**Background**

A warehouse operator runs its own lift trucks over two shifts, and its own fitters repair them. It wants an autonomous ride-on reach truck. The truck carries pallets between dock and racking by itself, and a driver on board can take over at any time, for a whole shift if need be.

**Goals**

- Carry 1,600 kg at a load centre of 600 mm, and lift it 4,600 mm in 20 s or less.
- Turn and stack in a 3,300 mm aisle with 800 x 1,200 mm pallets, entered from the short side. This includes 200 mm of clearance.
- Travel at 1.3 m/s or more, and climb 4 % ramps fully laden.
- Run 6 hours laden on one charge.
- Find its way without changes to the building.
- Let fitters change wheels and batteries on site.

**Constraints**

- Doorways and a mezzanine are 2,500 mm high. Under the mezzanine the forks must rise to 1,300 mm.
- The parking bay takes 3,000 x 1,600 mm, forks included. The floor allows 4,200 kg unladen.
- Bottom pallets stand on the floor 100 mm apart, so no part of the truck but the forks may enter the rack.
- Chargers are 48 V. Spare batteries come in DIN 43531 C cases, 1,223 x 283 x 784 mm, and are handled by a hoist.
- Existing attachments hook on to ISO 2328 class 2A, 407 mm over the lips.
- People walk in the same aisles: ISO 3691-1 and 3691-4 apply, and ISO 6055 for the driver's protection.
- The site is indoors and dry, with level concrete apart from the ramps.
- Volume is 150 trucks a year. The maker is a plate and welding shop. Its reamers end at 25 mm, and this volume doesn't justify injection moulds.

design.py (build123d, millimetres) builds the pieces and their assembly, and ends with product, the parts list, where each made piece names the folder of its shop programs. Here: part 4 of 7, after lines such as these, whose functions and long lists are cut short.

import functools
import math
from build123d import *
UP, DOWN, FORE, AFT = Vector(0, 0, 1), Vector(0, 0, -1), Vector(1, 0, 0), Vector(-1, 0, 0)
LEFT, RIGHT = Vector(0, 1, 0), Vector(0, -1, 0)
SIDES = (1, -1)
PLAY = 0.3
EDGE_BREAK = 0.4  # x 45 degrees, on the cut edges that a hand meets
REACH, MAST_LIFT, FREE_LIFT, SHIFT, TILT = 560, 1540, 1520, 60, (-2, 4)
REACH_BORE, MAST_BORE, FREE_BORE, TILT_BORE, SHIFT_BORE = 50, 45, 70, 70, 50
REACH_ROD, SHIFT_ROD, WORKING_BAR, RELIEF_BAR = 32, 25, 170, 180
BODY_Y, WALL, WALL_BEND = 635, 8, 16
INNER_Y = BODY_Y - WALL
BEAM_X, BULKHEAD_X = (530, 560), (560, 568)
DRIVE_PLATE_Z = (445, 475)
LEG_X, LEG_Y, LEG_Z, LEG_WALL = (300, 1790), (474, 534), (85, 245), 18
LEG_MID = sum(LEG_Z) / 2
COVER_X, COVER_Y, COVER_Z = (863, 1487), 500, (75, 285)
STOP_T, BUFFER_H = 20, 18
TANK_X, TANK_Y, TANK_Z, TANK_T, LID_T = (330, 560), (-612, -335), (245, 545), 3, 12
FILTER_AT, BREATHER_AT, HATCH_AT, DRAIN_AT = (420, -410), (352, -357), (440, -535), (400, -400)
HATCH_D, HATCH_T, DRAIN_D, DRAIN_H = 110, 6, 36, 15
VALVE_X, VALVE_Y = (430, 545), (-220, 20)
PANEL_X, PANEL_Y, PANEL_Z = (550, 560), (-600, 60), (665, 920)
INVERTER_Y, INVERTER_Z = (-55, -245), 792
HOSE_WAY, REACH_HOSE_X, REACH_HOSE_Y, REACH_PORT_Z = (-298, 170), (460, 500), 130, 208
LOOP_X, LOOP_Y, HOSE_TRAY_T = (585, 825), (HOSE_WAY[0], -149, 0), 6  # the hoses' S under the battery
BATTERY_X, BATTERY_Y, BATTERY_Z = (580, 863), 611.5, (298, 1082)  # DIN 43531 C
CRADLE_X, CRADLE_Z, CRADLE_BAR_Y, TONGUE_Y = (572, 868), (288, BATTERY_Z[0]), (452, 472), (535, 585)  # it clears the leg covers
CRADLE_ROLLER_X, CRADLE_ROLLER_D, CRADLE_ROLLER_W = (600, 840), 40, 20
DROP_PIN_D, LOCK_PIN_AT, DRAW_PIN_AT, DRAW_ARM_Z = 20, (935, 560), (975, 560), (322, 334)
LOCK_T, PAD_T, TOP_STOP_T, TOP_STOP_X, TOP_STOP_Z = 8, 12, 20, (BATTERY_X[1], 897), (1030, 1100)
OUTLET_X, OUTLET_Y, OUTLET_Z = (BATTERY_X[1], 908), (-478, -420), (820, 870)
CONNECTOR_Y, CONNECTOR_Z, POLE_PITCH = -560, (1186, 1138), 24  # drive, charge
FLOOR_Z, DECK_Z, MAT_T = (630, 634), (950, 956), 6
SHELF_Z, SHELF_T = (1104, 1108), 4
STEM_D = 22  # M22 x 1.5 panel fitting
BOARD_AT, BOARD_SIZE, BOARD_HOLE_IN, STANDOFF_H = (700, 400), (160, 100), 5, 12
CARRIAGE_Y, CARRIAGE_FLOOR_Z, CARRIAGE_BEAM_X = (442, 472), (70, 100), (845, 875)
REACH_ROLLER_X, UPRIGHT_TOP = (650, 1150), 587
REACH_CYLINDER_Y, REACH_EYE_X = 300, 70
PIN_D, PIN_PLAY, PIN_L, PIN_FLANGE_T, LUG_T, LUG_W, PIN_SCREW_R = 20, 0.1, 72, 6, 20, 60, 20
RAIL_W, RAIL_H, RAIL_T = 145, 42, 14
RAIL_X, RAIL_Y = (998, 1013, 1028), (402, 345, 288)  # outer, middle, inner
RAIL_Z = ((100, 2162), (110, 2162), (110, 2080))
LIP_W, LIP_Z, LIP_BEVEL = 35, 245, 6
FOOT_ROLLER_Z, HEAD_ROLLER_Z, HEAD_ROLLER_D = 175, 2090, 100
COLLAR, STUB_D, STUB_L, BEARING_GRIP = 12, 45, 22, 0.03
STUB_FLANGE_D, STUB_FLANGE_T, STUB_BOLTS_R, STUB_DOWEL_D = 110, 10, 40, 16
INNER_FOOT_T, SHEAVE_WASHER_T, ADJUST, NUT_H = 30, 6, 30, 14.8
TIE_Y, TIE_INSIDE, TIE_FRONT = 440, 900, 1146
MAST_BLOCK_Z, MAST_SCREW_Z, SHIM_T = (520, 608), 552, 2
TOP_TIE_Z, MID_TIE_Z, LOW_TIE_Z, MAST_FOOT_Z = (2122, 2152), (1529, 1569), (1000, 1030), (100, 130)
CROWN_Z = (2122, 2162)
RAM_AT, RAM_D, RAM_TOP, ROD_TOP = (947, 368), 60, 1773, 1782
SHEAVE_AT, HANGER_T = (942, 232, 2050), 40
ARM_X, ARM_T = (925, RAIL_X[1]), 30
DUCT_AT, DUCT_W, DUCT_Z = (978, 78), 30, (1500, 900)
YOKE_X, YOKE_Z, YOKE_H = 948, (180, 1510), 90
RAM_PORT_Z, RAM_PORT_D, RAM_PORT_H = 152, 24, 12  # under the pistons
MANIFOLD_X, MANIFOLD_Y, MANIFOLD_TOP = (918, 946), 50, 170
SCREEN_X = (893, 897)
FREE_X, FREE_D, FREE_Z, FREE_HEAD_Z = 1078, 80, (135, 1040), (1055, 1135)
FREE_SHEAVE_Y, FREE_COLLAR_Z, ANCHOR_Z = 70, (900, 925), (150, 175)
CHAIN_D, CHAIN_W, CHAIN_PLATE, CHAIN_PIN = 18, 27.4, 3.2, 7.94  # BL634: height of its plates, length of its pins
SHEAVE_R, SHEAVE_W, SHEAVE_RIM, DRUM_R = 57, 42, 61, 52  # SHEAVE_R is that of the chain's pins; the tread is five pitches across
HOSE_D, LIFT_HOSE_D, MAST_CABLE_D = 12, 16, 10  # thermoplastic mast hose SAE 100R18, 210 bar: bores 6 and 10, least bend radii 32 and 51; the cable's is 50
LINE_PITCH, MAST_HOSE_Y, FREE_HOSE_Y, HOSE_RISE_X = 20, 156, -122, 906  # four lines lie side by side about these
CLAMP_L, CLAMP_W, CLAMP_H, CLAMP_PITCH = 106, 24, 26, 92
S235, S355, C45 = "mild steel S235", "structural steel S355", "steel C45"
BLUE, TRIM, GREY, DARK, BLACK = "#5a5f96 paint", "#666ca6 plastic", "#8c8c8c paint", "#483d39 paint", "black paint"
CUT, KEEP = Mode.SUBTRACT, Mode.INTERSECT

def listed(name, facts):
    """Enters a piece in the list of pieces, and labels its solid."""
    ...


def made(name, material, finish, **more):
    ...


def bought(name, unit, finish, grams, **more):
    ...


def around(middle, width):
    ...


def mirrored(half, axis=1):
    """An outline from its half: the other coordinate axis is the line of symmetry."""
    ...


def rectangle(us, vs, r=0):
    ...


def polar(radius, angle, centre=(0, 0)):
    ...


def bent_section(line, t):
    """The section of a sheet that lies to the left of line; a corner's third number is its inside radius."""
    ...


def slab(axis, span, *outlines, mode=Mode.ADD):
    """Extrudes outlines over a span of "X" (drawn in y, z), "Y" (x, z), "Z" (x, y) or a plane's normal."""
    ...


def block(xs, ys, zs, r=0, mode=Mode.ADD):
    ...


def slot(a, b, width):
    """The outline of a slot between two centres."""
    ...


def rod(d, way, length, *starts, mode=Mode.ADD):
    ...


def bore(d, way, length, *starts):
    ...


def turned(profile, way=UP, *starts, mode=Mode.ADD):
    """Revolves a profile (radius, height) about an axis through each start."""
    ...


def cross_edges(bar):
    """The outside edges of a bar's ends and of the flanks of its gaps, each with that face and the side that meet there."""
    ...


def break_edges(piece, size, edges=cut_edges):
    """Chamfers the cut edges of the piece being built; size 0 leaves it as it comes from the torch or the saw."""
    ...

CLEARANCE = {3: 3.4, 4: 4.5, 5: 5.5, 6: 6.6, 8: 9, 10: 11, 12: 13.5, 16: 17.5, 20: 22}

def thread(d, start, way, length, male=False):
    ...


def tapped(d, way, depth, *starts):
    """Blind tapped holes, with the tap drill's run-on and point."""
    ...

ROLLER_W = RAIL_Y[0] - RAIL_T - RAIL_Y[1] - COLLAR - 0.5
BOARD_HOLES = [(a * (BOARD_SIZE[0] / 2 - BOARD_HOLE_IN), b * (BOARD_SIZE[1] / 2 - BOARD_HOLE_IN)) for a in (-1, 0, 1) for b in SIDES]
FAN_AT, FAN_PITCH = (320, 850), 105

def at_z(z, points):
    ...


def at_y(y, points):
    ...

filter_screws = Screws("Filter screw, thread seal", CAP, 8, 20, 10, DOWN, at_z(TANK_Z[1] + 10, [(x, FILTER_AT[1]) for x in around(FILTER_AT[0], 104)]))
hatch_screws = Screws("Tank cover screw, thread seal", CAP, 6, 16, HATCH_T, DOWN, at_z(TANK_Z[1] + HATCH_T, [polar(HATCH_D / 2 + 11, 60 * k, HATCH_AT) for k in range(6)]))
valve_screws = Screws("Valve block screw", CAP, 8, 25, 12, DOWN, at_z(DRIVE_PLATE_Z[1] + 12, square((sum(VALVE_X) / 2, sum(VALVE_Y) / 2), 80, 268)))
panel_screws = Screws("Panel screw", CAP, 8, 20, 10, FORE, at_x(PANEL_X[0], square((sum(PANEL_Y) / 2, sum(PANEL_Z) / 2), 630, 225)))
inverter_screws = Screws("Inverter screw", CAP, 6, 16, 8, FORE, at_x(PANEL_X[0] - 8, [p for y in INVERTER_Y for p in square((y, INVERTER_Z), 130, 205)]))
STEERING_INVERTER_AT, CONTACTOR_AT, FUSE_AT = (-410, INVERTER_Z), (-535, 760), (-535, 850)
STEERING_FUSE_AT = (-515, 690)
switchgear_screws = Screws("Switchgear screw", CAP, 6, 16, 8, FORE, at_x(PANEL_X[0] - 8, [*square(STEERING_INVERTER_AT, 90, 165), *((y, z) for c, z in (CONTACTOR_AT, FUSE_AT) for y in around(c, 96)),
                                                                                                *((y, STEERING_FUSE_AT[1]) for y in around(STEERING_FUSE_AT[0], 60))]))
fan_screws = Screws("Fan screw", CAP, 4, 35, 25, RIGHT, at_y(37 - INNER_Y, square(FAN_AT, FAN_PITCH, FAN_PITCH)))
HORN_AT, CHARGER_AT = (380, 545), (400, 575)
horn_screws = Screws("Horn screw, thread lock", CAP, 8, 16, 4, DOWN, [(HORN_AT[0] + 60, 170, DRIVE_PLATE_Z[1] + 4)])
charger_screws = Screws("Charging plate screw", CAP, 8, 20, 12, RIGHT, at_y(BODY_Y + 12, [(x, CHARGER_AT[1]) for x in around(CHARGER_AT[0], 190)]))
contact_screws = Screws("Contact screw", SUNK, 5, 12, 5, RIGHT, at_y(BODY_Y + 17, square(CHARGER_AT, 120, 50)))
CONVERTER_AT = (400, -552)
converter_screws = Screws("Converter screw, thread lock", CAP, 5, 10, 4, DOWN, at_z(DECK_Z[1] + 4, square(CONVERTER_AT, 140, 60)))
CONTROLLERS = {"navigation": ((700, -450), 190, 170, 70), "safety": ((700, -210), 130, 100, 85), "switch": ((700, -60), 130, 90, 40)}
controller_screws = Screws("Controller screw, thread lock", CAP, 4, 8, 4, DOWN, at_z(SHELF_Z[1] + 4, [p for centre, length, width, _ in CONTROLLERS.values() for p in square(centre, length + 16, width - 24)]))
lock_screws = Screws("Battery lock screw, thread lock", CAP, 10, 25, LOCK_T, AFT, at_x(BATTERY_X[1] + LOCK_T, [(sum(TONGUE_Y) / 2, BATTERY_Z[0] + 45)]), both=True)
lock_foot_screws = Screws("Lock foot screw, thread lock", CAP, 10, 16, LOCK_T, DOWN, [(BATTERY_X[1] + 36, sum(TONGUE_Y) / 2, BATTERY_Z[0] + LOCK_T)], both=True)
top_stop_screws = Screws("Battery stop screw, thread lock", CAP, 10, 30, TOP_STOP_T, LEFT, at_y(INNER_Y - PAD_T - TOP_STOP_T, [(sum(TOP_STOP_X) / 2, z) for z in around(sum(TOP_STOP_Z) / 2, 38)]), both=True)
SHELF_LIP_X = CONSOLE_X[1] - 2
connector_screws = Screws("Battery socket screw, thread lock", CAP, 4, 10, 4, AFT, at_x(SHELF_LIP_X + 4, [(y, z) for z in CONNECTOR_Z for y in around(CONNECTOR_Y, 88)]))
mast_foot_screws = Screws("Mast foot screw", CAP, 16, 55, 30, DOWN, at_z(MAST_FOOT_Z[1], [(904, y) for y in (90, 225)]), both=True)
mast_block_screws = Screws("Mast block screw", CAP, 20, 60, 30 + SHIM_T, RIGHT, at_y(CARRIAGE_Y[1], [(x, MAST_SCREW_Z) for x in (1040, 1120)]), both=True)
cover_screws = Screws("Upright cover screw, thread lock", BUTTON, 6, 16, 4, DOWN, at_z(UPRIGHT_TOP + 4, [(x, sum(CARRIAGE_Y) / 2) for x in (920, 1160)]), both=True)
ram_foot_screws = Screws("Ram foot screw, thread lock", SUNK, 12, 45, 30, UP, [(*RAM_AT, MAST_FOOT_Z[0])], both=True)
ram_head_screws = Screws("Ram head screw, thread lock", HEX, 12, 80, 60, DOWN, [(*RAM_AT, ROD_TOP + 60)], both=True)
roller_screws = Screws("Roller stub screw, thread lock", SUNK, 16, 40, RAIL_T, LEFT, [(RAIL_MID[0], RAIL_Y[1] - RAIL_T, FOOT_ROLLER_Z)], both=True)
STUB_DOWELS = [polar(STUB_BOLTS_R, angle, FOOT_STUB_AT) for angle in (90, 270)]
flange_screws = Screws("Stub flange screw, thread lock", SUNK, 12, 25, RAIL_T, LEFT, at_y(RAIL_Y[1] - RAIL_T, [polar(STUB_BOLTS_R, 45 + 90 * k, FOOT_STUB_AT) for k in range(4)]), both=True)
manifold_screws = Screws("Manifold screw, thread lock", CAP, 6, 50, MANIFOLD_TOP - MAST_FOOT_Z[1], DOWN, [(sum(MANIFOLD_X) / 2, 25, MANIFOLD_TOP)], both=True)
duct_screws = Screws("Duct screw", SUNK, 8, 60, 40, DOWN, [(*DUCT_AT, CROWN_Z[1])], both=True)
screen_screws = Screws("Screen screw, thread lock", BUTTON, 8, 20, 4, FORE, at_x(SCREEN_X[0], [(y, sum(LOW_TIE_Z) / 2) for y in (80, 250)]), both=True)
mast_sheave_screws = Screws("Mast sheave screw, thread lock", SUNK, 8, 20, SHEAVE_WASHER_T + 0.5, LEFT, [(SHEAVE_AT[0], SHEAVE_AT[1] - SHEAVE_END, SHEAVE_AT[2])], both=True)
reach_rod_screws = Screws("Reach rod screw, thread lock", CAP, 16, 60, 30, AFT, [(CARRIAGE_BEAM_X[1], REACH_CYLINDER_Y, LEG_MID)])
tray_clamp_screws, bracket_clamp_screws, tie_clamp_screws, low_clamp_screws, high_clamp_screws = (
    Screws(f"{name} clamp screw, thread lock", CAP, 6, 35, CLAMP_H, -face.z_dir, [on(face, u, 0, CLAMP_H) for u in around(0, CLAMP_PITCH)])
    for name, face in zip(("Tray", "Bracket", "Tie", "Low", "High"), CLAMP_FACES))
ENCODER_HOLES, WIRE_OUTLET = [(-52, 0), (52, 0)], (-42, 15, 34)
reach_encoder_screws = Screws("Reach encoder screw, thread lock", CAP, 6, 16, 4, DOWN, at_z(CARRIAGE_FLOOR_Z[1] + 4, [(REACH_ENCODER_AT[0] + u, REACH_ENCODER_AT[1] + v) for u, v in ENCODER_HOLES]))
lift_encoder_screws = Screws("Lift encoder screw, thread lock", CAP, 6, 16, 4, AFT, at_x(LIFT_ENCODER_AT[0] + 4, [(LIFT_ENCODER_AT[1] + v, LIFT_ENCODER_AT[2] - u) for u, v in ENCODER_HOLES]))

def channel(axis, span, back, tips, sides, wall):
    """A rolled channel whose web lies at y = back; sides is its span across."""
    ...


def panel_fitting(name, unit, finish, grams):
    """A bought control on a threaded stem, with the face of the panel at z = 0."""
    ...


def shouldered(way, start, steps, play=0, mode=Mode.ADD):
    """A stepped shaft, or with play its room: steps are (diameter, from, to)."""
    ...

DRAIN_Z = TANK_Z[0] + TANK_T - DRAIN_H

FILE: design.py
@bought("Drain boss", "weld-in boss M22 x 1.5, steel", "steel", 75, material=S235, threads=[thread(STEM_D, (*DRAIN_AT, DRAIN_Z), UP, DRAIN_H)])
def make_drain_boss():
    with BuildPart() as boss:
        turned(rectangle((STEM_D / 2, DRAIN_D / 2), (0, DRAIN_H)), UP, (*DRAIN_AT, DRAIN_Z))
    return boss.part


@bought("Drain plug", "magnetic screw plug DIN 908 M22 x 1.5 with captive seal", "zinc steel", 45, threads=[thread(STEM_D, (*DRAIN_AT, DRAIN_Z), UP, 12, True)])
def make_drain_plug():
    with BuildPart() as plug:
        turned([(0, -4), (13.5, -4), (13.5, 0), (STEM_D / 2, 0), (STEM_D / 2, 12), (0, 12)], UP, (*DRAIN_AT, DRAIN_Z))
        slab("Z", around(DRAIN_Z, 8), [polar(10 / math.sqrt(3), 60 * k, DRAIN_AT) for k in range(6)], mode=CUT)
    return plug.part


@made("Tank end", S235, BLACK)
def make_tank_end():
    (rear, front), top = (TANK_X[0] + TANK_T, TANK_X[1] - TANK_T), TANK_Z[1] - LID_T
    with BuildPart() as end:
        slab("Y", (0, TANK_T), [(rear, top), (rear, TANK_Z[0] + TANK_T), (front, TANK_Z[0] + TANK_T, 3), (front, top)])
    return end.part


@made("Tank lid", S235, BLACK)
def make_tank_lid():
    with BuildPart() as lid:
        block((TANK_X[0], TANK_X[1] - TANK_T), TANK_Y, (TANK_Z[1] - LID_T, TANK_Z[1]))
        bore(68, DOWN, LID_T, (*FILTER_AT, TANK_Z[1]))
        bore(12, DOWN, LID_T, (*BREATHER_AT, TANK_Z[1]))
        bore(HATCH_D, DOWN, LID_T, (*HATCH_AT, TANK_Z[1]))
        filter_screws.tap(LID_T)
        hatch_screws.tap(LID_T)
    return lid.part


@bought("Tank cover", "tank cleaning cover 150 with its NBR seal", "aluminium", 300)
def make_tank_cover():
    with BuildPart() as cover:
        rod(HATCH_D + 40, UP, HATCH_T, (*HATCH_AT, TANK_Z[1]))
        hatch_screws.clear()
    return cover.part


@bought("Return filter", "tank-top return filter 10 micron, 60 l/min", "aluminium", 1100)
def make_return_filter():
    with BuildPart() as head:
        turned([(0, -230), (12.5, -230), (12.5, -130), (33, -130, 10), (33, 0), (42, 0), (42, 50), (44, 50), (44, 58), (25, 68), (0, 68)], UP, (*FILTER_AT, TANK_Z[1]))
        slab("Z", (TANK_Z[1], TANK_Z[1] + 10), slot(*(tuple(seat)[:2] for seat, _ in filter_screws.seats), 24))
        rod(30, LEFT, 58, (*FILTER_AT, TANK_Z[1] + 30))
        filter_screws.clear()
    return head.part


@bought("Breather", "tank breather with dipstick M12", "#d0301e plastic", 60, threads=[thread(12, (*BREATHER_AT, TANK_Z[1]), DOWN, 12, True)])
def make_breather():
    with BuildPart() as cap:
        turned([(0, -12), (6, -12), (6, 0), (13, 0), (13, 20), (24, 22), (24, 48, 5), (0, 48)], UP, (*BREATHER_AT, TANK_Z[1]))
    return cap.part


VALVE_TOP = DRIVE_PLATE_Z[1] + 85
VALVE_WAYS = [VALVE_Y[0] + 21 + 33 * k for k in range(7)]  # lift, lower, reach out, reach in, two ways of tilt or shift, hold
VALVE_PORT_Z, VALVE_PORT_X, RETURN_PORT, PORT_H = 512, (446, 476, 506), (446, 545), 6  # the three on the right: lift, two ways of tilt or shift


@bought("Valve block", "proportional valve block 180 bar: lift, lower, two 4/3 spools, a normally closed holding valve in series with lower, load check and relief valves, seven coils 24 V 1 A", "steel", 17000)
def make_valve_block():
    base = DRIVE_PLATE_Z[1]
    with BuildPart() as valves:
        block(VALVE_X, VALVE_Y, (base, VALVE_TOP), 4)
        block(VALVE_X, (VALVE_Y[0] - 26, VALVE_Y[1] + 26), (base, base + 12), 8)
        rod(30, UP, 62, *((VALVE_X[1] - 26, y, VALVE_TOP) for y in VALVE_WAYS))
        rod(22, UP, 14, *((VALVE_X[0] + 24, y, VALVE_TOP) for y in VALVE_WAYS))
        rod(22, RIGHT, PORT_H, *at_y(VALVE_Y[0], [RETURN_PORT, *((x, VALVE_PORT_Z) for x in VALVE_PORT_X)]))
        rod(22, LEFT, PORT_H, *((x, VALVE_Y[1], VALVE_PORT_Z) for x in REACH_HOSE_X))
        valve_screws.clear()
    return valves.part


# ---------------------------------------------------------------- electrics

@made("Heat plate", "aluminium 5052-H32", "aluminium")
def make_heat_plate():
    with BuildPart() as plate:
        slab("X", PANEL_X, rectangle(PANEL_Y, PANEL_Z, 6))
        panel_screws.clear()
        inverter_screws.tap(10)
        switchgear_screws.tap(10)
    return plate.part


def panel_unit(centre, width, height, depth, screws, studs, ears=(0, 22)):
    """A power unit on the heat plate: its base, its case and its terminals."""
    (y, z), face = centre, PANEL_X[0]
    with BuildPart() as unit:
        slab("X", (face - 8, face), rectangle(around(y, width + 2 * ears[0]), around(z, height + 2 * ears[1]), 4))
        slab("X", (face - depth, face - 8), rectangle(around(y, width), around(z, height), 8))
        rod(12, AFT, 20, *((face - depth, y + 26 * (k - (studs - 1) / 2), z) for k in range(studs)))
        screws.clear()
    return unit.part


@bought("Inverter", "AC motor inverter 48 V 450 A with CAN, coil drivers and a 355 A fuse on its plus stud", "#303030 plastic", 3200)
def make_inverter():
    return panel_unit((INVERTER_Y[0], INVERTER_Z), 160, 184, 80, inverter_screws, 5)


@bought("Steering inverter", "AC steering controller 48 V 70 A with CAN, two channels", "#303030 plastic", 1300)
def make_steering_inverter():
    return panel_unit(STEERING_INVERTER_AT, 112, 144, 55, switchgear_screws, 3)


@bought("Main contactor", "main contactor 48 V 600 A, coil 24 V 15 W, with a forced-guided contact", "#504840 plastic", 1400)
def make_main_contactor():
    return panel_unit(CONTACTOR_AT, 76, 70, 85, switchgear_screws, 2, (20, 0))


@bought("Main fuse", "fuse 80 V 500 A in its holder", "#d8d0b8 plastic", 200)
def make_main_fuse():
    return panel_unit(FUSE_AT, 76, 32, 35, switchgear_screws, 2, (20, 0))


@bought("Steering fuse", "fuse 80 V 63 A in its holder", "#d8d0b8 plastic", 80)
def make_steering_fuse():
    return panel_unit(STEERING_FUSE_AT, 44, 24, 25, switchgear_screws, 2, (16, 0))


def deck_unit(centre, length, width, height, z, screws, fins=0):
    """A boxed unit with a flanged base, a socket on its rear and, if it gets warm, fins."""
    x, y = centre
    with BuildPart() as unit:
        block(around(x, length + 32), around(y, width), (z, z + 4), 3)
        block(around(x, length), around(y, width), (z + 4, z + height), 3)
        block((x - length / 2 - 10, x), around(y, 36), (z + 14, z + 32), 2)
        if fins:
            slab("Z", (z + height - 10, z + height), *(rectangle(around(x, length), around(y + width * ((k + 0.5) / fins - 0.5), 7)) for k in range(fins)), mode=CUT)
        screws.clear()
    return unit.part


@bought("Converter", "isolated DC converter 48 V to 24 V, 500 W, fused", "aluminium", 1400)
def make_converter():
    return deck_unit(CONVERTER_AT, 124, 84, 70, DECK_Z[1], converter_screws, 6)


@bought("Navigation controller", "navigation controller 24 V 40 W with 2 CAN, 4 Ethernet and Wi-Fi", "#404448 paint", 2200)
def make_navigation_controller():
    return deck_unit(*CONTROLLERS["navigation"], SHELF_Z[1], controller_screws, 11)


@bought("Safety controller", "safety controller 24 V 6 W, two channels, with two pairs of forced-guided relays 6 A", "#e0c020 plastic", 600)
def make_safety_controller():
    return deck_unit(*CONTROLLERS["safety"], SHELF_Z[1], controller_screws)


@bought("Network switch", "Ethernet switch, 8 ports, 24 V 5 W", "#404448 paint", 450)
def make_network_switch():
    return deck_unit(*CONTROLLERS["switch"], SHELF_Z[1], controller_screws)


@made("Valve driver board", "FR4", "#1c6a34 plastic")
def make_valve_driver_board():
    with BuildPart() as board:
        block(around(0, BOARD_SIZE[0]), around(0, BOARD_SIZE[1]), (0, 1.6))
        bore(3.2, UP, 1.6, *at_z(0, BOARD_HOLES))
    return board.part


@listed("Standoff", {"bought": f"STANDOFF M3x{STANDOFF_H}", "finish": "zinc steel"})
def make_standoff():
    with BuildPart() as standoff:
        turned([(1.5, 0), (2.1, 0), (2.1, STANDOFF_H), (1.5, STANDOFF_H)])
    return standoff.part


@bought("Fan", "fan 120 x 25, 24 V 5 W, with guard", "black plastic", 200)
def make_fan():
    ys, hub = (12 - INNER_Y, 37 - INNER_Y), (FAN_AT[0], 12 - INNER_Y, FAN_AT[1])
    with BuildPart() as fan:
        slab("Y", ys, rectangle(around(FAN_AT[0], 120), around(FAN_AT[1], 120), 6))
        slab("Y", ys, *([polar(r, 45 * k + turn, FAN_AT) for r, turn in ((24, 5), (57, 12), (57, 30), (57, 48), (24, 40))] for k in range(8)), mode=CUT)
        rod(40, LEFT, 25, hub)
        fan_screws.clear()
    return fan.part


@bought("Horn", "disc horn 24 V 2 A", "#505458 paint", 300)
def make_horn():
    x, y, z = horn_screws.seats[0][0]
    with BuildPart() as horn:
        slab("Y", around(y, 22), bent_section([(x + 12, z - 4), (x - 30, z - 4, 3), (x - 30, z + 60)], -4))
        turned([(0, 0), (25, 0), (28, 20), (45, 24), (45, 32), (15, 38), (0, 38)], AFT, (x - 30, y, z + 55))
        horn_screws.clear()
    return horn.part


@bought("Charging plate", "insulated base for two charging contacts, 48 V 200 A", "black plastic", 500, threads=contact_screws.threads())
def make_charging_plate():
    with BuildPart() as plate:
        slab("Y", (BODY_Y, BODY_Y + 12), rectangle(around(CHARGER_AT[0], 220), around(CHARGER_AT[1], 100), 8))
        charger_screws.clear()
        contact_screws.tap()
    return plate.part


@bought("Charging contact", "charging contact strip 150 x 30 x 5, 200 A", "copper", 200)
def make_charging_contact():
    with BuildPart() as contact:
        slab("Y", (BODY_Y + 12, BODY_Y + 17), rectangle(around(CHARGER_AT[0], 150), around(CHARGER_AT[1] - 25, 30), 4))
        contact_screws.clear()
    return contact.part


# To change the battery: pull both plugs, take off the two top stops, and move a drop pin from its leg to the draw arm.
# The reach carriage then rolls the cradle out along the legs, where a hoist reaches the battery's eyes.
@bought("Battery", "traction battery 48 V 420 Ah, 420 A lasting and 840 A for 30 s, LiFePO4 in a DIN 43531 C steel case weighted to the lead-acid mass, with BMS, thermistors, protection and a fused, switched charge port",
        "#3a3a3a paint", 700000, threads=lock_screws.threads())
def make_battery():
    top = BATTERY_Z[1]
    with BuildPart() as battery:
        block(BATTERY_X, (-BATTERY_Y, BATTERY_Y), BATTERY_Z, 8)
        block((BATTERY_X[0] + 6, BATTERY_X[1] - 6), (6 - BATTERY_Y, BATTERY_Y - 6), (top - 60, top), mode=CUT)
        slab("Z", (top - 60, top - 40), *(rectangle((700, BATTERY_X[1] - 16), around(y, 130), 5) for y in range(-525, 526, 150)))
        slab("X", OUTLET_X, rectangle(OUTLET_Y, OUTLET_Z, 5))  # glands of its leads
        bore(30, LEFT, 2 * BATTERY_Y, *((x, -BATTERY_Y, top - 24) for x in (BATTERY_X[0] + 60, BATTERY_X[1] - 60)))
        lock_screws.tap()
    return battery.part


@made("Battery cradle", S355, BLACK)
def make_battery_cradle():
    (rear, front), side = CRADLE_X, BATTERY_Y - 4
    tongue = lambda s, hole: [(front, s * TONGUE_Y[0], 8), (hole[0] + 22, s * TONGUE_Y[0], 12), (hole[0] + 22, s * TONGUE_Y[1], 12), (front, s * TONGUE_Y[1], 8), (front, s * side, 8), (rear, s * side, 8)]
    with BuildPart() as cradle:
        slab("Z", CRADLE_Z, [*tongue(1, DRAW_PIN_AT), *reversed(tongue(-1, LOCK_PIN_AT))])
        bore(DROP_PIN_D + 1, DOWN, CRADLE_Z[1] - CRADLE_Z[0], *at_z(CRADLE_Z[1], [DRAW_PIN_AT, *mirrored([LOCK_PIN_AT])]))
        lock_foot_screws.tap(CRADLE_Z[1] - CRADLE_Z[0])
    return cradle.part


CRADLE_AXLES = at_y(CRADLE_BAR_Y[1], [(x, LEG_Z[1] + CRADLE_ROLLER_D / 2) for x in CRADLE_ROLLER_X])


@made("Cradle bar", S355, BLACK)
def make_cradle_bar():  # reaches down between the legs, which guide it
    with BuildPart() as bar:
        block(CRADLE_X, CRADLE_BAR_Y, (LEG_Z[1] - 7, CRADLE_Z[0]))
        bore(16, RIGHT, CRADLE_BAR_Y[1] - CRADLE_BAR_Y[0], *CRADLE_AXLES)
    return bar.part


@bought("Cradle roller", "track roller 40 x 20 on an M16 stud with hexagon socket, 15 kN", "steel", 230, threads=[thread(16, (0, 0, 0), DOWN, 18, True)])
def make_cradle_roller():
    r, end = CRADLE_ROLLER_D / 2, 4 + CRADLE_ROLLER_W
    with BuildPart() as roller:
        turned([(0, -18), (8, -18), (8, 0), (14, 0), (14, 4), (r, 4, 1), (r, end, 1), (0, end)])
        slab("Z", (end - 6, end), [polar(8 / math.sqrt(3), 60 * k) for k in range(6)], mode=CUT)
    return roller.part


@made("Battery lock", S235, BLACK)
def make_battery_lock():
    with BuildPart() as lock:
        slab("Y", TONGUE_Y, bent_section([(BATTERY_X[1], BATTERY_Z[0] + 62), (BATTERY_X[1], BATTERY_Z[0], 1.5 * LOCK_T), (BATTERY_X[1] + 52, BATTERY_Z[0])], LOCK_T))
        lock_screws.clear()
        lock_foot_screws.clear()
    return lock.part


@bought("Drop pin", "headed drop pin 20 x 46 with knob", "zinc steel", 190)
def make_drop_pin():
    r, length = DROP_PIN_D / 2, DRAW_ARM_Z[1] - CRADLE_Z[0]
    with BuildPart() as pin:
        turned([(0, -length), (r - 2, -length), (r, 2 - length), (r, 0), (15, 0), (15, 5), (7, 7), (7, 18), (14, 21), (14, 28, 3), (0, 28)])
    return pin.part


@made("Battery pad", S235, BLUE)
def make_battery_pad():  # the battery's top leans back on it
    with BuildPart() as pad:
        block((BULKHEAD_X[1], BATTERY_X[0]), around(0, 120), around(TOP_STOP_Z[0], 40))
    return pad.part


@made("Stop pad", S235, BLUE)
def make_stop_pad():
    with BuildPart() as pad:
        block(TOP_STOP_X, (INNER_Y - PAD_T, INNER_Y), TOP_STOP_Z)
        top_stop_screws.tap(PAD_T)
    return pad.part


@made("Battery stop", S355, BLACK)
def make_battery_stop():  # holds the battery's top edge back and down
    (face, front), (low, high), over = TOP_STOP_X, TOP_STOP_Z, BATTERY_Z[1] + PLAY
    with BuildPart() as stop:
        slab("Y", (INNER_Y - PAD_T - TOP_STOP_T, INNER_Y - PAD_T), [(face, low), (front, low, 6), (front, high, 6), (face - 16, high, 6), (face - 16, over), (face, over)])
        top_stop_screws.clear()
    return stop.part


CONNECTOR = "battery connector DIN 43589, 80 V 320 A, with pilot contacts"
PLUG_X, PLUG_W, PLUG_H = (SHELF_LIP_X + 4, OUTLET_X[1]), 72, 36


def connector_face(width, height, z=CONNECTOR_Z[0]):
    return rectangle(around(CONNECTOR_Y, width), around(z, height), 4)


@bought("Battery socket", f"{CONNECTOR}, panel half", "#404040 plastic", 450)
def make_battery_socket():
    with BuildPart() as socket:
        slab("X", (SHELF_LIP_X, PLUG_X[0]), connector_face(100, PLUG_H + 4))
        slab("X", (SHELF_LIP_X - 58, SHELF_LIP_X), connector_face(PLUG_W - 8, PLUG_H - 4))
        slab("X", (SHELF_LIP_X - 30, PLUG_X[0]), connector_face(PLUG_W - 16, PLUG_H - 12), mode=CUT)
        connector_screws.clear()
    return socket.part

@bought("Battery plug", f"{CONNECTOR}, lead half with pull handle", "#404040 plastic", 500)
def make_battery_plug():
    with BuildPart() as plug:
        slab("X", PLUG_X, connector_face(PLUG_W, PLUG_H))
        slab("X", (SHELF_LIP_X - 28, PLUG_X[0]), connector_face(PLUG_W - 15.98, PLUG_H - 11.98))
        slab("Z", around(CONNECTOR_Z[0], 10), bent_section([(PLUG_X[1], CONNECTOR_Y - 34), (PLUG_X[1] + 30, CONNECTOR_Y - 34, 6), (PLUG_X[1] + 30, CONNECTOR_Y + 34, 6), (PLUG_X[1], CONNECTOR_Y + 34)], 6))
    return plug.part


@bought("Draw-wire encoder", "draw-wire encoder, absolute, CAN, 24 V", "#404448 paint", 900)
def make_draw_wire_encoder():
    with BuildPart() as encoder:
        block((-60, 60), (-26, 26), (0, 4), 4)
        block((-42, 42), (-26, 26), (4, 60), 6)
        rod(10, AFT, 8, WIRE_OUTLET)
        bore(CLEARANCE[6], UP, 4, *at_z(0, ENCODER_HOLES))
    return encoder.part


# ---------------------------------------------------------------- reach carriage

def cylinder_barrel(way, start, d, length, bore_d, room, rod_d):
    """A barrel with its room (from, to) for the piston, and the rod's guide."""
    rod(d, way, length, start)
    shouldered(way, start, [(bore_d, *room), (rod_d, room[1], length + 15)], 0.1, CUT)


REACH_CYLINDER = f"double-acting hydraulic cylinder {REACH_BORE}/{REACH_ROD} x {REACH}, 180 bar, cushioned, with port block"
REACH_AXIS = Vector(REACH_EYE_X + 25, REACH_CYLINDER_Y, LEG_MID)
EYE_Y = around(REACH_CYLINDER_Y, PIN_L - 2 * LUG_T - 1)


@bought("Reach cylinder barrel", REACH_CYLINDER, BLACK, 5800)
def make_reach_cylinder_barrel():
    ends = REACH_AXIS.X + 16, REACH_AXIS.X + 52 + REACH
    with BuildPart() as barrel:
        cylinder_barrel(FORE, REACH_AXIS + FORE * 8, 60, 618, REACH_BORE, (6, 40 + REACH), REACH_ROD)
        slab("Y", EYE_Y, [(REACH_EYE_X - 22, LEG_MID - 22, 22), (REACH_AXIS.X + 8, LEG_MID - 22), (REACH_AXIS.X + 8, LEG_MID + 22), (REACH_EYE_X - 22, LEG_MID + 22, 22)])
        bore(PIN_D, LEFT, PIN_L, (REACH_EYE_X, EYE_Y[0], LEG_MID))
        # A tube leads from each port of the block to one end of the barrel
        slab("Y", around(REACH_CYLINDER_Y, 24), *(rectangle(xs, (LEG_MID + 26, REACH_PORT_Z + 13)) for xs in (around(sum(REACH_HOSE_X) / 2, 70), *(around(x, 16) for x in ends))))
        rod(12, FORE, ends[1] - ends[0], (ends[0], REACH_CYLINDER_Y, REACH_PORT_Z))
    return barrel.part


@bought("Reach cylinder rod", REACH_CYLINDER, "chrome", 4600, threads=reach_rod_screws.threads())
def make_reach_cylinder_rod():
    with BuildPart() as piston:
        shouldered(FORE, REACH_AXIS + FORE * 8, [(REACH_BORE, 8, 38), (REACH_ROD, 38, CARRIAGE_BEAM_X[0] - REACH_AXIS.X - 8)])
        reach_rod_screws.tap()
    return piston.part


@made("Carriage floor", S355, GREY)
def make_carriage_floor(edge_break=EDGE_BREAK):
    with BuildPart() as floor:
        slab("Z", CARRIAGE_FLOOR_Z, mirrored([(600, CARRIAGE_Y[1], 10), (1160, CARRIAGE_Y[1], 10), (1160, 352), (1004, 352, 25)]))
        mast_foot_screws.tap(30)
        reach_encoder_screws.tap()
        bore(46, UP, 30, *at_z(CARRIAGE_FLOOR_Z[0], RAMS))  # for the key of the ram foot screws
        break_edges(floor, edge_break)
    return floor.part


def upright():
    rear, foot, top = BEAM_X[1] + BUFFER_H, CARRIAGE_FLOOR_Z[1], LEG_Z[1] - 10
    with BuildPart() as plate:
        slab("Y", CARRIAGE_Y, [(rear, foot), (1190, foot), (1190, top), (1178, 260), (1178, UPRIGHT_TOP), (880, UPRIGHT_TOP), (880, top, 12), (rear, top)])
        mast_block_screws.clear()
        cover_screws.tap()
    return plate.part


@made("Left upright", S355, GREY)
def make_left_upright():
    return upright()


@made("Right upright", S355, GREY)
def make_right_upright():
    with BuildPart() as plate:
        add(mirror(upright(), Plane.XZ, mode=Mode.PRIVATE))
        lift_encoder_screws.tap()
    return plate.part


@made("Draw arm", S355, GREY)
def make_draw_arm():  # pulls the battery's cradle out by a drop pin
    (x, y), half = DRAW_PIN_AT, 20
    with BuildPart() as arm:
        slab("Z", DRAW_ARM_Z, [(x - half, CARRIAGE_Y[1]), (x + half, CARRIAGE_Y[1]), (x + half, y + half, half), (x - half, y + half, half)])
        bore(DROP_PIN_D + 1, UP, DRAW_ARM_Z[1] - DRAW_ARM_Z[0], (x, y, DRAW_ARM_Z[0]))
    return arm.part


@made("Carriage beam", S355, GREY)
def make_carriage_beam():
    with BuildPart() as beam:
        slab("X", CARRIAGE_BEAM_X, rectangle((-CARRIAGE_Y[0], CARRIAGE_Y[0]), (CARRIAGE_FLOOR_Z[1], LEG_Z[1] - 10)))
        slab("X", CARRIAGE_BEAM_X, rectangle((LOOP_Y[2] - 40, LOOP_Y[2] + CLAMP_H / 2 - 1), around(HOSE_WAY[1], 92), 10), mode=CUT)
        reach_rod_screws.clear()
    return beam.part


@made("Hose tray", S235, GREY)
def make_hose_tray():  # the hoses' loop lies on it
    side, low = LOOP_Y[0] - CLAMP_H / 2 - HOSE_TRAY_T, CARRIAGE_FLOOR_Z[1] + 4
    with BuildPart() as tray:
        slab("X", (BEAM_X[1], LOOP_X[1] + 12), bent_section([(side, HOSE_WAY[1] + 58), (side, low, HOSE_TRAY_T), (LOOP_Y[2] + 40, low)], HOSE_TRAY_T))
        tray_clamp_screws.tap(HOSE_TRAY_T)
    return tray.part


@made("Hose bracket", S235, GREY)
def make_hose_bracket():
    face = LOOP_Y[2] + CLAMP_H / 2
    with BuildPart() as bracket:
        block((CARRIAGE_BEAM_X[0] - 36, CARRIAGE_BEAM_X[0]), (face, face + 10), around(HOSE_WAY[1], CLAMP_L + 4))
        bracket_clamp_screws.tap(10)
    return bracket.part


LINES = [LINE_PITCH * (k - 1.5) for k in range(4)]


@bought("Hose clamp", "split clamp for four lines, one of 16 and three of 12, with cover plate and inserts", "black plastic", 110)
def make_hose_clamp():
    with BuildPart() as clamp:
        block(around(0, CLAMP_L), around(0, CLAMP_W), (0, CLAMP_H), 3)
        for u, d in zip(LINES, (LIFT_HOSE_D, HOSE_D, HOSE_D, HOSE_D)):
            bore(d, LEFT, CLAMP_W, (u, -CLAMP_W / 2, CLAMP_H / 2))
        bore(CLEARANCE[6], UP, CLAMP_H, *((u, 0, 0) for u in around(0, CLAMP_PITCH)))
    return clamp.part


def upright_cover():
    top = UPRIGHT_TOP + 4
    with BuildPart() as cover:
        slab("X", (870, 1245), bent_section([(510, COVER_Z[1] + 7), (510, top, 4), (CARRIAGE_Y[0] + 1, top)], 4))
        slab("Y", (500, 510), rectangle((1172, 1250), (280, 358)), mode=CUT)
        block((1180, 1250), (440, 466), (UPRIGHT_TOP, top), mode=CUT)
        cover_screws.clear()
    return cover.part


@made("Left upright cover", S235, GREY)
def make_left_upright_cover(edge_break=EDGE_BREAK):
    with BuildPart() as cover:
        add(upright_cover())
        slab("Y", (500, 510), rectangle(around(DRAW_PIN_AT[0], 56), (COVER_Z[1] - 8, DRAW_ARM_Z[1] + 8), 6), mode=CUT)  # for the draw arm
        break_edges(cover, edge_break)
    return cover.part


@made("Right upright cover", S235, GREY)
def make_right_upright_cover(edge_break=EDGE_BREAK):
    with BuildPart() as cover:
        add(mirror(upright_cover(), Plane.XZ, mode=Mode.PRIVATE))
        break_edges(cover, edge_break)
    return cover.part


def stub_profile(length):
    seat, end = (STUB_D + BEARING_GRIP) / 2, COLLAR + length
    return [(0, 0), (30, 0), (30, COLLAR), (seat, COLLAR), (seat, end - 1), (seat - 1, end), (0, end)]


STUB_PROFILE, SHEAVE_STUB_PROFILE = stub_profile(STUB_L), stub_profile(SHEAVE_W - 0.5)


@made("Roller stub", S355, "steel")
def make_roller_stub():
    with BuildPart() as stub:
        turned(STUB_PROFILE)
    return stub.part


@made("Sheave stub", S355, "steel")
def make_sheave_stub():
    with BuildPart() as stub:
        turned(SHEAVE_STUB_PROFILE)
        tapped(8, DOWN, mast_sheave_screws.depth, (0, *SHEAVE_STUB_PROFILE[-1]))
    return stub.part


@made("Sheave washer", S235, "steel")
def make_sheave_washer():
    with BuildPart() as washer:
        turned([(4.5, 0), (27, 0), (27, SHEAVE_WASHER_T), (8.96, SHEAVE_WASHER_T), (4.5, SHEAVE_WASHER_T - 4.46)])
    return washer.part


BOLTED_STUB_PROFILE = [(0, 0), (STUB_FLANGE_D / 2, 0), (STUB_FLANGE_D / 2, STUB_FLANGE_T), (STUB_PROFILE[1][0], STUB_FLANGE_T), *STUB_PROFILE[2:]]
STUB_DOWEL_BORE = STUB_DOWEL_D - 0.02


@made("Bolted stub", C45, "steel")
def make_bolted_stub():  # goes in after its stage; two dowels, reamed through stub and rail together, take the roller's 45 kN, and five screws its moment
    with BuildPart() as stub:
        turned(BOLTED_STUB_PROFILE)
        bore(16, UP, COLLAR + STUB_L, (0, 0, 0))
        bore(12, UP, STUB_FLANGE_T, *at_z(0, [polar(STUB_BOLTS_R, 45 + 90 * k) for k in range(4)]))
        bore(STUB_DOWEL_BORE, UP, STUB_FLANGE_T, *((0, s * STUB_BOLTS_R, 0) for s in SIDES))
    return stub.part


def dowel(d, length):
    with BuildPart() as pin:
        turned([(0, 0), (d / 2 - 0.5, 0), (d / 2, 2), (d / 2, length), (0, length)])
    return pin.part


@bought("Stub dowel", f"hardened dowel pin DIN 6325 {STUB_DOWEL_D} m6 x {RAIL_T + STUB_FLANGE_T}", "steel", 38)
def make_stub_dowel():
    return dowel(STUB_DOWEL_D, RAIL_T + STUB_FLANGE_T)


def combined_roller(d, width=ROLLER_W):
    """A radial roller with a thrust roller in its face; z = 0 is the root of its stub."""
    with BuildPart() as roller:
        turned([(STUB_D / 2, COLLAR), (d / 2, COLLAR, 2), (d / 2, COLLAR + width - 3, 3), (20, COLLAR + width - 3), (20, COLLAR + width), (0, COLLAR + width), (0, COLLAR + STUB_L + 1), (STUB_D / 2, COLLAR + STUB_L + 1)])
    return roller.part


@bought("Reach roller", "combined roller bearing 123.5 x 45, 72 kN, thrust roller adjustable", "steel", 2400)
def make_reach_roller():
    return combined_roller(LEG_Z[1] - LEG_Z[0] - 2 * LEG_WALL - 0.5, LEG_Y[1] - LEG_WALL - CARRIAGE_Y[1] - COLLAR - 0.5)


@bought("Mast roller", "combined roller bearing 116.5 x 45, 68 kN, thrust roller adjustable", "steel", 2100)
def make_mast_roller():
    return combined_roller(RAIL_W - 2 * RAIL_T - 0.5)


@bought("Head roller", "combined roller bearing 100 x 45, 60 kN, thrust roller adjustable", "steel", 1500)
def make_head_roller():
    return combined_roller(HEAD_ROLLER_D)


# ---------------------------------------------------------------- mast

def rail(stage, edge_break):
    with BuildPart() as section:
        channel("Z", RAIL_Z[stage], RAIL_Y[stage], RAIL_Y[stage] - RAIL_H, (RAIL_X[stage], RAIL_X[stage] + RAIL_W), RAIL_T)
        if stage == 1:
            roller_screws.clear()
            flange_screws.clear()
            bore(STUB_DOWEL_BORE, RIGHT, RAIL_T, *at_y(RAIL_Y[1], STUB_DOWELS))
        break_edges(section, edge_break, cross_edges)
    return section.part


@made("Outer rail", S355, "#a0a0a0 paint")
def make_outer_rail(edge_break=EDGE_BREAK):
    return rail(0, edge_break)


@made("Left middle rail", S355, GREY)
def make_left_middle_rail(edge_break=EDGE_BREAK):
    return rail(1, edge_break)


@made("Right middle rail", S355, GREY)
def make_right_middle_rail(edge_break=EDGE_BREAK):
    return mirror(rail(1, edge_break), Plane.XZ)


@made("Inner rail", S355, GREY)
def make_inner_rail(edge_break=EDGE_BREAK):
    return rail(2, edge_break)


def rail_lip(stage):
    """The flat that turns a channel into a J section; the head roller of the stage outside runs on it. Its root is bevelled on both faces and welded through."""
    (rear, front), root = (RAIL_X[stage], RAIL_X[stage] + RAIL_T), RAIL_Y[stage]
    section = [(rear + LIP_BEVEL, root), (front - LIP_BEVEL, root), (front, root + LIP_BEVEL), (front, root + LIP_W), (rear, root + LIP_W), (rear, root + LIP_BEVEL)]
    with BuildPart() as flat:
        slab("Z", (LIP_Z, max(RAIL_Z[stage][1], HEAD_ROLLER_Z + 15)), section)
    return flat.part


@made("Middle rail lip", S355, GREY)
def make_middle_rail_lip():
    return rail_lip(1)


@made("Inner rail lip", S355, GREY)
def make_inner_rail_lip():
    return rail_lip(2)


RAMS = [(RAM_AT[0], s * RAM_AT[1]) for s in SIDES]
CHAIN_REAR, CHAIN_FRONT = SHEAVE_AT[0] - SHEAVE_R, SHEAVE_AT[0] + SHEAVE_R
FREE_REAR, FREE_FRONT = FREE_X - SHEAVE_R, FREE_X + SHEAVE_R
YOKE_Y = 322


def port_notches():
    """Let the rams' port bosses down through a tie."""
    return [rectangle(around(x, RAM_PORT_D + 4), (math.copysign(YOKE_Y - 4, y), y)) for x, y in RAMS]


@made("Mast foot", S355, GREY)
def make_mast_foot():
    with BuildPart() as foot:
        slab("Z", MAST_FOOT_Z, mirrored([(880, REACH_CYLINDER_Y - 25), (896, REACH_CYLINDER_Y - 16, 8), (896, REACH_CYLINDER_Y + 16, 8), (880, REACH_CYLINDER_Y + 25), (880, 415, 30), (RAIL_X[0], 415), (RAIL_X[0], 330), (970, 300)]))
        mast_foot_screws.clear()
        ram_foot_screws.clear()
        manifold_screws.tap()
    return foot.part


@bought("Lift manifold", "steel manifold 180 bar, four ports G3/8", "zinc steel", 700)
def make_lift_manifold():
    with BuildPart() as manifold:
        block(MANIFOLD_X, (-MANIFOLD_Y, MANIFOLD_Y), (MAST_FOOT_Z[1], MANIFOLD_TOP), 2)
        manifold_screws.clear()
    return manifold.part


@made("Low tie", S355, GREY)
def make_low_tie(edge_break=EDGE_BREAK):
    with BuildPart() as tie:
        slab("Z", LOW_TIE_Z, mirrored([(SCREEN_X[1], 418, 40), (RAIL_X[0], 418), (RAIL_X[0], YOKE_Y + 4), (935, YOKE_Y + 4, 15)]))
        bore(RAM_D + 2, UP, 30, *at_z(LOW_TIE_Z[0], RAMS))
        slab("Z", LOW_TIE_Z, *port_notches(), rectangle((SCREEN_X[1], HOSE_RISE_X + 10), around(MAST_HOSE_Y, 4 * LINE_PITCH)), mode=CUT)
        screen_screws.tap()
        break_edges(tie, edge_break)
    return tie.part


@made("Middle tie", S355, GREY)
def make_middle_tie(edge_break=EDGE_BREAK):
    y = SHEAVE_AT[1]
    ear = [(TIE_INSIDE, y + 20), (TIE_INSIDE + 8, y + 12), (TIE_INSIDE + 8, y - 12), (TIE_INSIDE, y - 20)]
    cable_ties = [(854, 130 * k, MID_TIE_Z[1]) for k in range(-3, 4)]
    with BuildPart() as tie:
        slab("Z", MID_TIE_Z, mirrored([(840, TIE_Y, 45), (TIE_FRONT, TIE_Y, 10), (TIE_FRONT, RAIL_Y[0]), (RAIL_X[0], RAIL_Y[0]), (RAIL_X[0], YOKE_Y + 4), (TIE_INSIDE, YOKE_Y + 4, 15), *ear]))
        slab("Z", MID_TIE_Z, *port_notches(), mode=CUT)
        bore(RAM_D + 1, UP, 40, *at_z(MID_TIE_Z[0], RAMS))
        bore(6, UP, 40, *((RAIL_X[0], s * RAIL_Y[0], MID_TIE_Z[0]) for s in SIDES))  # relief for the rail's corner
        bore(CLEARANCE[16], UP, 40, *((CHAIN_REAR, s * y, MID_TIE_Z[0]) for s in SIDES))
        tapped(5, DOWN, 10, *cable_ties)
        turned([(0, 0), (3, 0), (0, 3)], DOWN, *cable_ties, mode=CUT)  # countersinks
        tie_clamp_screws.tap()
        break_edges(tie, edge_break)
    return tie.part


@made("Top tie", S355, GREY)
def make_top_tie(edge_break=EDGE_BREAK):
    with BuildPart() as tie:
        slab("Z", TOP_TIE_Z, mirrored([(810, 312, 60), (852, TIE_Y, 45), (TIE_FRONT, TIE_Y, 10), (TIE_FRONT, RAIL_Y[0]), (903, RAIL_Y[0], 15), (870, 305, 30)]))
        break_edges(tie, edge_break)
    return tie.part


CHEEK_X, SKIRT_OUT = (1028, 1138), RAIL_Y[0] + 30


@made("Tie cheek", S355, GREY)
def make_tie_cheek():
    with BuildPart() as cheek:
        slab("Y", (RAIL_Y[0], SKIRT_OUT), [(CHEEK_X[0], 0), (CHEEK_X[0], -108, 20), (CHEEK_X[1], -108, 20), (CHEEK_X[1], 0)])
    return cheek.part


@made("Top tie skirt", S235, GREY)
def make_top_tie_skirt(edge_break=EDGE_BREAK):
    with BuildPart() as skirt:
        slab("Z", (2028, TOP_TIE_Z[0]), bent_section(mirrored([(CHEEK_X[0], SKIRT_OUT), (858, SKIRT_OUT, 25), (816, 308, 25)]), 10))
        break_edges(skirt, edge_break)
    return skirt.part


@made("Left tie skirt", S235, GREY)
def make_left_tie_skirt():
    low = 1462
    with BuildPart() as skirt:
        slab("Z", (low, MID_TIE_Z[0]), bent_section([(CHEEK_X[0], SKIRT_OUT), (846, SKIRT_OUT, 25), (846, 325)], 10))
        slab("X", (846, 856), [(325, low), (372, low), (325, low + 45)], mode=CUT)
        bore(14, RIGHT, 10, *((x, SKIRT_OUT, 1502) for x in (930, 968, 1004)))
    return skirt.part


@made("Right tie skirt", S235, GREY)
def make_right_tie_skirt():
    return mirror(make_left_tie_skirt(), Plane.XZ)


@made("Tie post", S355, "#6a6a6a paint")
def make_tie_post():
    with BuildPart() as post:
        block((851, 871), around(0, 60), (MID_TIE_Z[1], TOP_TIE_Z[0]))
    return post.part


@made("Mast block", S355, GREY)
def make_mast_block():
    with BuildPart() as pad:
        slab("Y", (RAIL_Y[0], CARRIAGE_Y[0] - SHIM_T), rectangle((RAIL_X[0] + 6, 1180), MAST_BLOCK_Z))
        mast_block_screws.tap(CARRIAGE_Y[0] - SHIM_T - RAIL_Y[0])
    return pad.part


@made("Mast shim", S235, "zinc steel")
def make_mast_shim():  # chosen from 0.5 to 4 thick to fill the gap that lets the mast down between the uprights
    xs, ys = [seat.X for seat, _ in mast_block_screws.seats[:2]], (CARRIAGE_Y[0] - SHIM_T, CARRIAGE_Y[0])
    with BuildPart() as shim:
        slab("Y", ys, rectangle((xs[0] - 30, xs[1] + 30), MAST_BLOCK_Z, 4))
        slab("Y", ys, *(slot((x, MAST_BLOCK_Z[0] - 20), (x, MAST_SCREW_Z), CLEARANCE[20]) for x in xs), mode=CUT)
    return shim.part


MAST_SWITCH_AT, MAST_SWITCH_L, SWITCH_GAP, FLAG = (884, 0, 1588), 20, 5, 36


@made("Switch bracket", S235, "#6a6a6a paint")
def make_switch_bracket():
    with BuildPart() as bracket:
        slab("X", (MAST_SWITCH_AT[0], MAST_SWITCH_AT[0] + 6), [(34, MID_TIE_Z[1]), (-34, MID_TIE_Z[1]), (-34, 1690), (-70, 1690), (-70, 1722), (34, 1722)])
        bore(STEM_D + 0.5, FORE, 6, MAST_SWITCH_AT)
    return bracket.part


@panel_fitting("Mast switch", "inductive safety switch 24 V, range 8, mast down", "#707070 plastic", 70)
def make_mast_switch():
    with BuildPart() as switch:
        turned([(0, -20), (STEM_D / 2, -20), (STEM_D / 2, 0), (14, 0), (14, MAST_SWITCH_L), (0, MAST_SWITCH_L)])
    return switch.part


@made("Switch flag", S235, "#6a6a6a paint")
def make_switch_flag():  # on the upper yoke only; the lower yoke passes the switch at over four times its range
    top = YOKE_Z[1] + YOKE_H
    with BuildPart() as flag:
        block((MAST_SWITCH_AT[0] + 6 + MAST_SWITCH_L + SWITCH_GAP, YOKE_X), around(0, FLAG), (top - FLAG, top))
    return flag.part


@made("Mast screen", S235, "#6a6a6a paint")
def make_mast_screen(edge_break=EDGE_BREAK):
    with BuildPart() as screen:
        slab("X", SCREEN_X, [(390, 975, 15), (390, 1415, 60), (0, 1462, 1200), (-390, 1415, 60), (-390, 975, 15)])
        screen_screws.clear()
        break_edges(screen, edge_break)
    return screen.part


LIFT_RAM = f"single-acting lift cylinder {MAST_BORE}/40 x {MAST_LIFT}, 180 bar, with burst valve"
RAM_LENGTH = RAM_TOP - MAST_FOOT_Z[1]


@bought("Lift cylinder barrel", LIFT_RAM, "#e4e4e4 paint", 16500, threads=ram_foot_screws.threads(1))
def make_lift_cylinder_barrel():
    with BuildPart() as barrel:
        rod(RAM_D + 6, DOWN, 54, (*RAM_AT, RAM_TOP))
        cylinder_barrel(UP, (*RAM_AT, MAST_FOOT_Z[1]), RAM_D, RAM_LENGTH, MAST_BORE, (30, 70 + MAST_LIFT), 40)
        rod(RAM_PORT_D, RIGHT, RAM_PORT_H + 5, (RAM_AT[0], RAM_AT[1] - RAM_D / 2 + 5, RAM_PORT_Z))  # port with the burst valve
        ram_foot_screws.tap()
    return barrel.part


@bought("Lift cylinder rod", LIFT_RAM, "chrome", 16000, threads=ram_head_screws.threads(1))
def make_lift_cylinder_rod():
    with BuildPart() as piston:
        shouldered(UP, (*RAM_AT, MAST_FOOT_Z[1]), [(MAST_BORE, 30, 70), (40, 70, ROD_TOP - MAST_FOOT_Z[1])])
        ram_head_screws.tap()
    return piston.part


HANGER_Y = SHEAVE_AT[1] + SHEAVE_W / 2 + COLLAR
ARM_Y = (HANGER_Y + HANGER_T, HANGER_Y + HANGER_T + ARM_T)


@made("Ram bracket", S355, GREY)
def make_ram_bracket():
    (x, y), past_rail = RAM_AT, [(RAIL_X[0] - 4, RAIL_Y[0] - RAIL_H - 4, 4), (RAIL_X[0] - 4, RAM_AT[1] + 30, 10)]
    with BuildPart() as bracket:
        slab("Z", (ROD_TOP, ROD_TOP + 60), [(ARM_X[0], ARM_Y[1]), (ARM_X[1], ARM_Y[1]), (ARM_X[1], past_rail[0][1]), *past_rail, (x - 31, y + 30, 30), (x - 31, ARM_Y[1] + 12)])
        ram_head_screws.clear()
    return bracket.part


@made("Ram arm", S355, GREY)
def make_ram_arm(edge_break=EDGE_BREAK):  # stands on edge, welded along the rail and to the crown
    with BuildPart() as arm:
        block(ARM_X, ARM_Y, (ROD_TOP, CROWN_Z[0]))
        break_edges(arm, edge_break)
    return arm.part


@made("Crown", S355, GREY)
def make_crown(edge_break=EDGE_BREAK):
    with BuildPart() as crown:
        slab("Z", CROWN_Z, mirrored([(906, 263, 40), (928, 352, 20), (RAIL_X[1], 352), (RAIL_X[1], 298), (1003, 285)]))
        duct_screws.clear()
        tapped(8, DOWN, 16, *((DUCT_AT[0] - 30, s * DUCT_AT[1], CROWN_Z[1]) for s in SIDES))
        break_edges(crown, edge_break)
    return crown.part


@made("Yoke", S235, "#6a6a6a paint")
def make_yoke():
    with BuildPart() as yoke:
        slab("Z", (0, YOKE_H), bent_section(mirrored([(RAIL_X[1], YOKE_Y), (YOKE_X, YOKE_Y, 12)]), 10))
    return yoke.part


def duct(foot):
    """A slotted aluminium profile 30 x 30 that guides hoses and cables."""
    half = DUCT_W / 2
    side = [(half, -half), (half, -4), (half - 5, -4), (half - 5, 4), (half, 4)]
    with BuildPart() as profile:
        slab("Z", (foot, CROWN_Z[0]), [(DUCT_AT[0] + u * c - v * s, u * s + v * c) for c, s in ((1, 0), (0, 1), (-1, 0), (0, -1)) for u, v in side])
        tapped(8, DOWN, duct_screws.depth, (DUCT_AT[0], 0, CROWN_Z[0]))
    return profile.part


@made("Short duct", "aluminium 6063-T6", "#b8c0dc paint")
def make_short_duct():
    return duct(DUCT_Z[0])


@made("Long duct", "aluminium 6063-T6", "#b8c0dc paint")
def make_long_duct():
    return duct(DUCT_Z[1])


@made("Sheave hanger", S355, GREY)
def make_sheave_hanger():  # welded to the ram arm's side and to the crown
    (x, _, z), front = SHEAVE_AT, RAIL_X[0] + 2
    with BuildPart() as hanger:
        slab("Y", (HANGER_Y, ARM_Y[0]), [(ARM_X[0], CROWN_Z[0]), (x - 38, z + 30, 20), (x - 38, z - 38, 30), (ARM_X[0] + 10, z - 90, 10), (front, z - 90, 10), (front, CROWN_Z[0])])
    return hanger.part


def sheave(grooves=()):
    """A chain roller with 2 mm of room at each end of the pins. Grooves for hoses lie beside it, at these distances from the chain."""
    tread, middle, end = SHEAVE_R - CHAIN_D / 2, COLLAR + SHEAVE_W / 2, COLLAR + SHEAVE_W
    groove = lambda r, at, width: [(SHEAVE_RIM, at - width / 2 - 0.5), (r, at - width / 2), (r, at + width / 2), (SHEAVE_RIM, at + width / 2 + 0.5)]
    with BuildPart() as wheel:
        turned([(STUB_D / 2, COLLAR), (SHEAVE_RIM, COLLAR), *groove(tread, middle, CHAIN_W + 4), (SHEAVE_RIM, end), (STUB_D / 2, end)])
        if grooves:
            far = middle + max(grooves) + LINE_PITCH / 2 + 2
            turned([(28, end), (SHEAVE_RIM, end), *(corner for at in sorted(grooves) for corner in groove(DRUM_R, middle + at, LIFT_HOSE_D + 0.5)), (SHEAVE_RIM, far), (28, far)])
    return wheel.part


SHEAVE = "leaf chain roller for BL634 with sealed bearing, 96 x 45 x 42"


@bought("Chain sheave", SHEAVE, "steel", 2100)
def make_chain_sheave():
    return sheave()


@bought("Mast hose sheave", f"{SHEAVE}, with a nylon drum 104 for four lines", "steel", 2900)
def make_mast_hose_sheave():
    return sheave([SHEAVE_AT[1] - MAST_HOSE_Y - u for u in LINES])


@bought("Free lift hose sheave", f"{SHEAVE}, with a nylon drum 104 for three lines", "steel", 2700)
def make_free_lift_hose_sheave():
    return sheave([u - FREE_HOSE_Y - FREE_SHEAVE_Y for u in LINES[1:]])


ANCHOR_H, ANCHOR_PIN_Z = 36, 26


def anchor_bolt(length):
    """Its slots take the three plates of the chain's end link."""
    with BuildPart() as anchor:
        rod(16, DOWN, length, (0, 0, 0))
        block(around(0, 22), around(0, 28), (0, ANCHOR_H), 3)
        slab("Z", (12, ANCHOR_H), *(rectangle(around(0, 22), around(2 * CHAIN_PLATE * k, CHAIN_PLATE + 0.2)) for k in (-1, 0, 1)), mode=CUT)
        rod(CHAIN_PIN, LEFT, 30, (0, -15, ANCHOR_PIN_Z))
    return anchor.part


@bought("Chain anchor", "leaf chain anchor bolt M16 x 20 for BL634, with its pin", "blackened steel", 170, threads=[thread(16, (0, 0, 0), DOWN, 20, True)])
def make_chain_anchor():
    return anchor_bolt(20)


@bought("Chain adjuster", "leaf chain anchor bolt M16 x 100 for BL634, with its pin", "blackened steel", 290, threads=[thread(16, (0, 0, 0), DOWN, 100, True)])
def make_chain_adjuster():  # sets the chain's length by 15 either way
    return anchor_bolt(100)
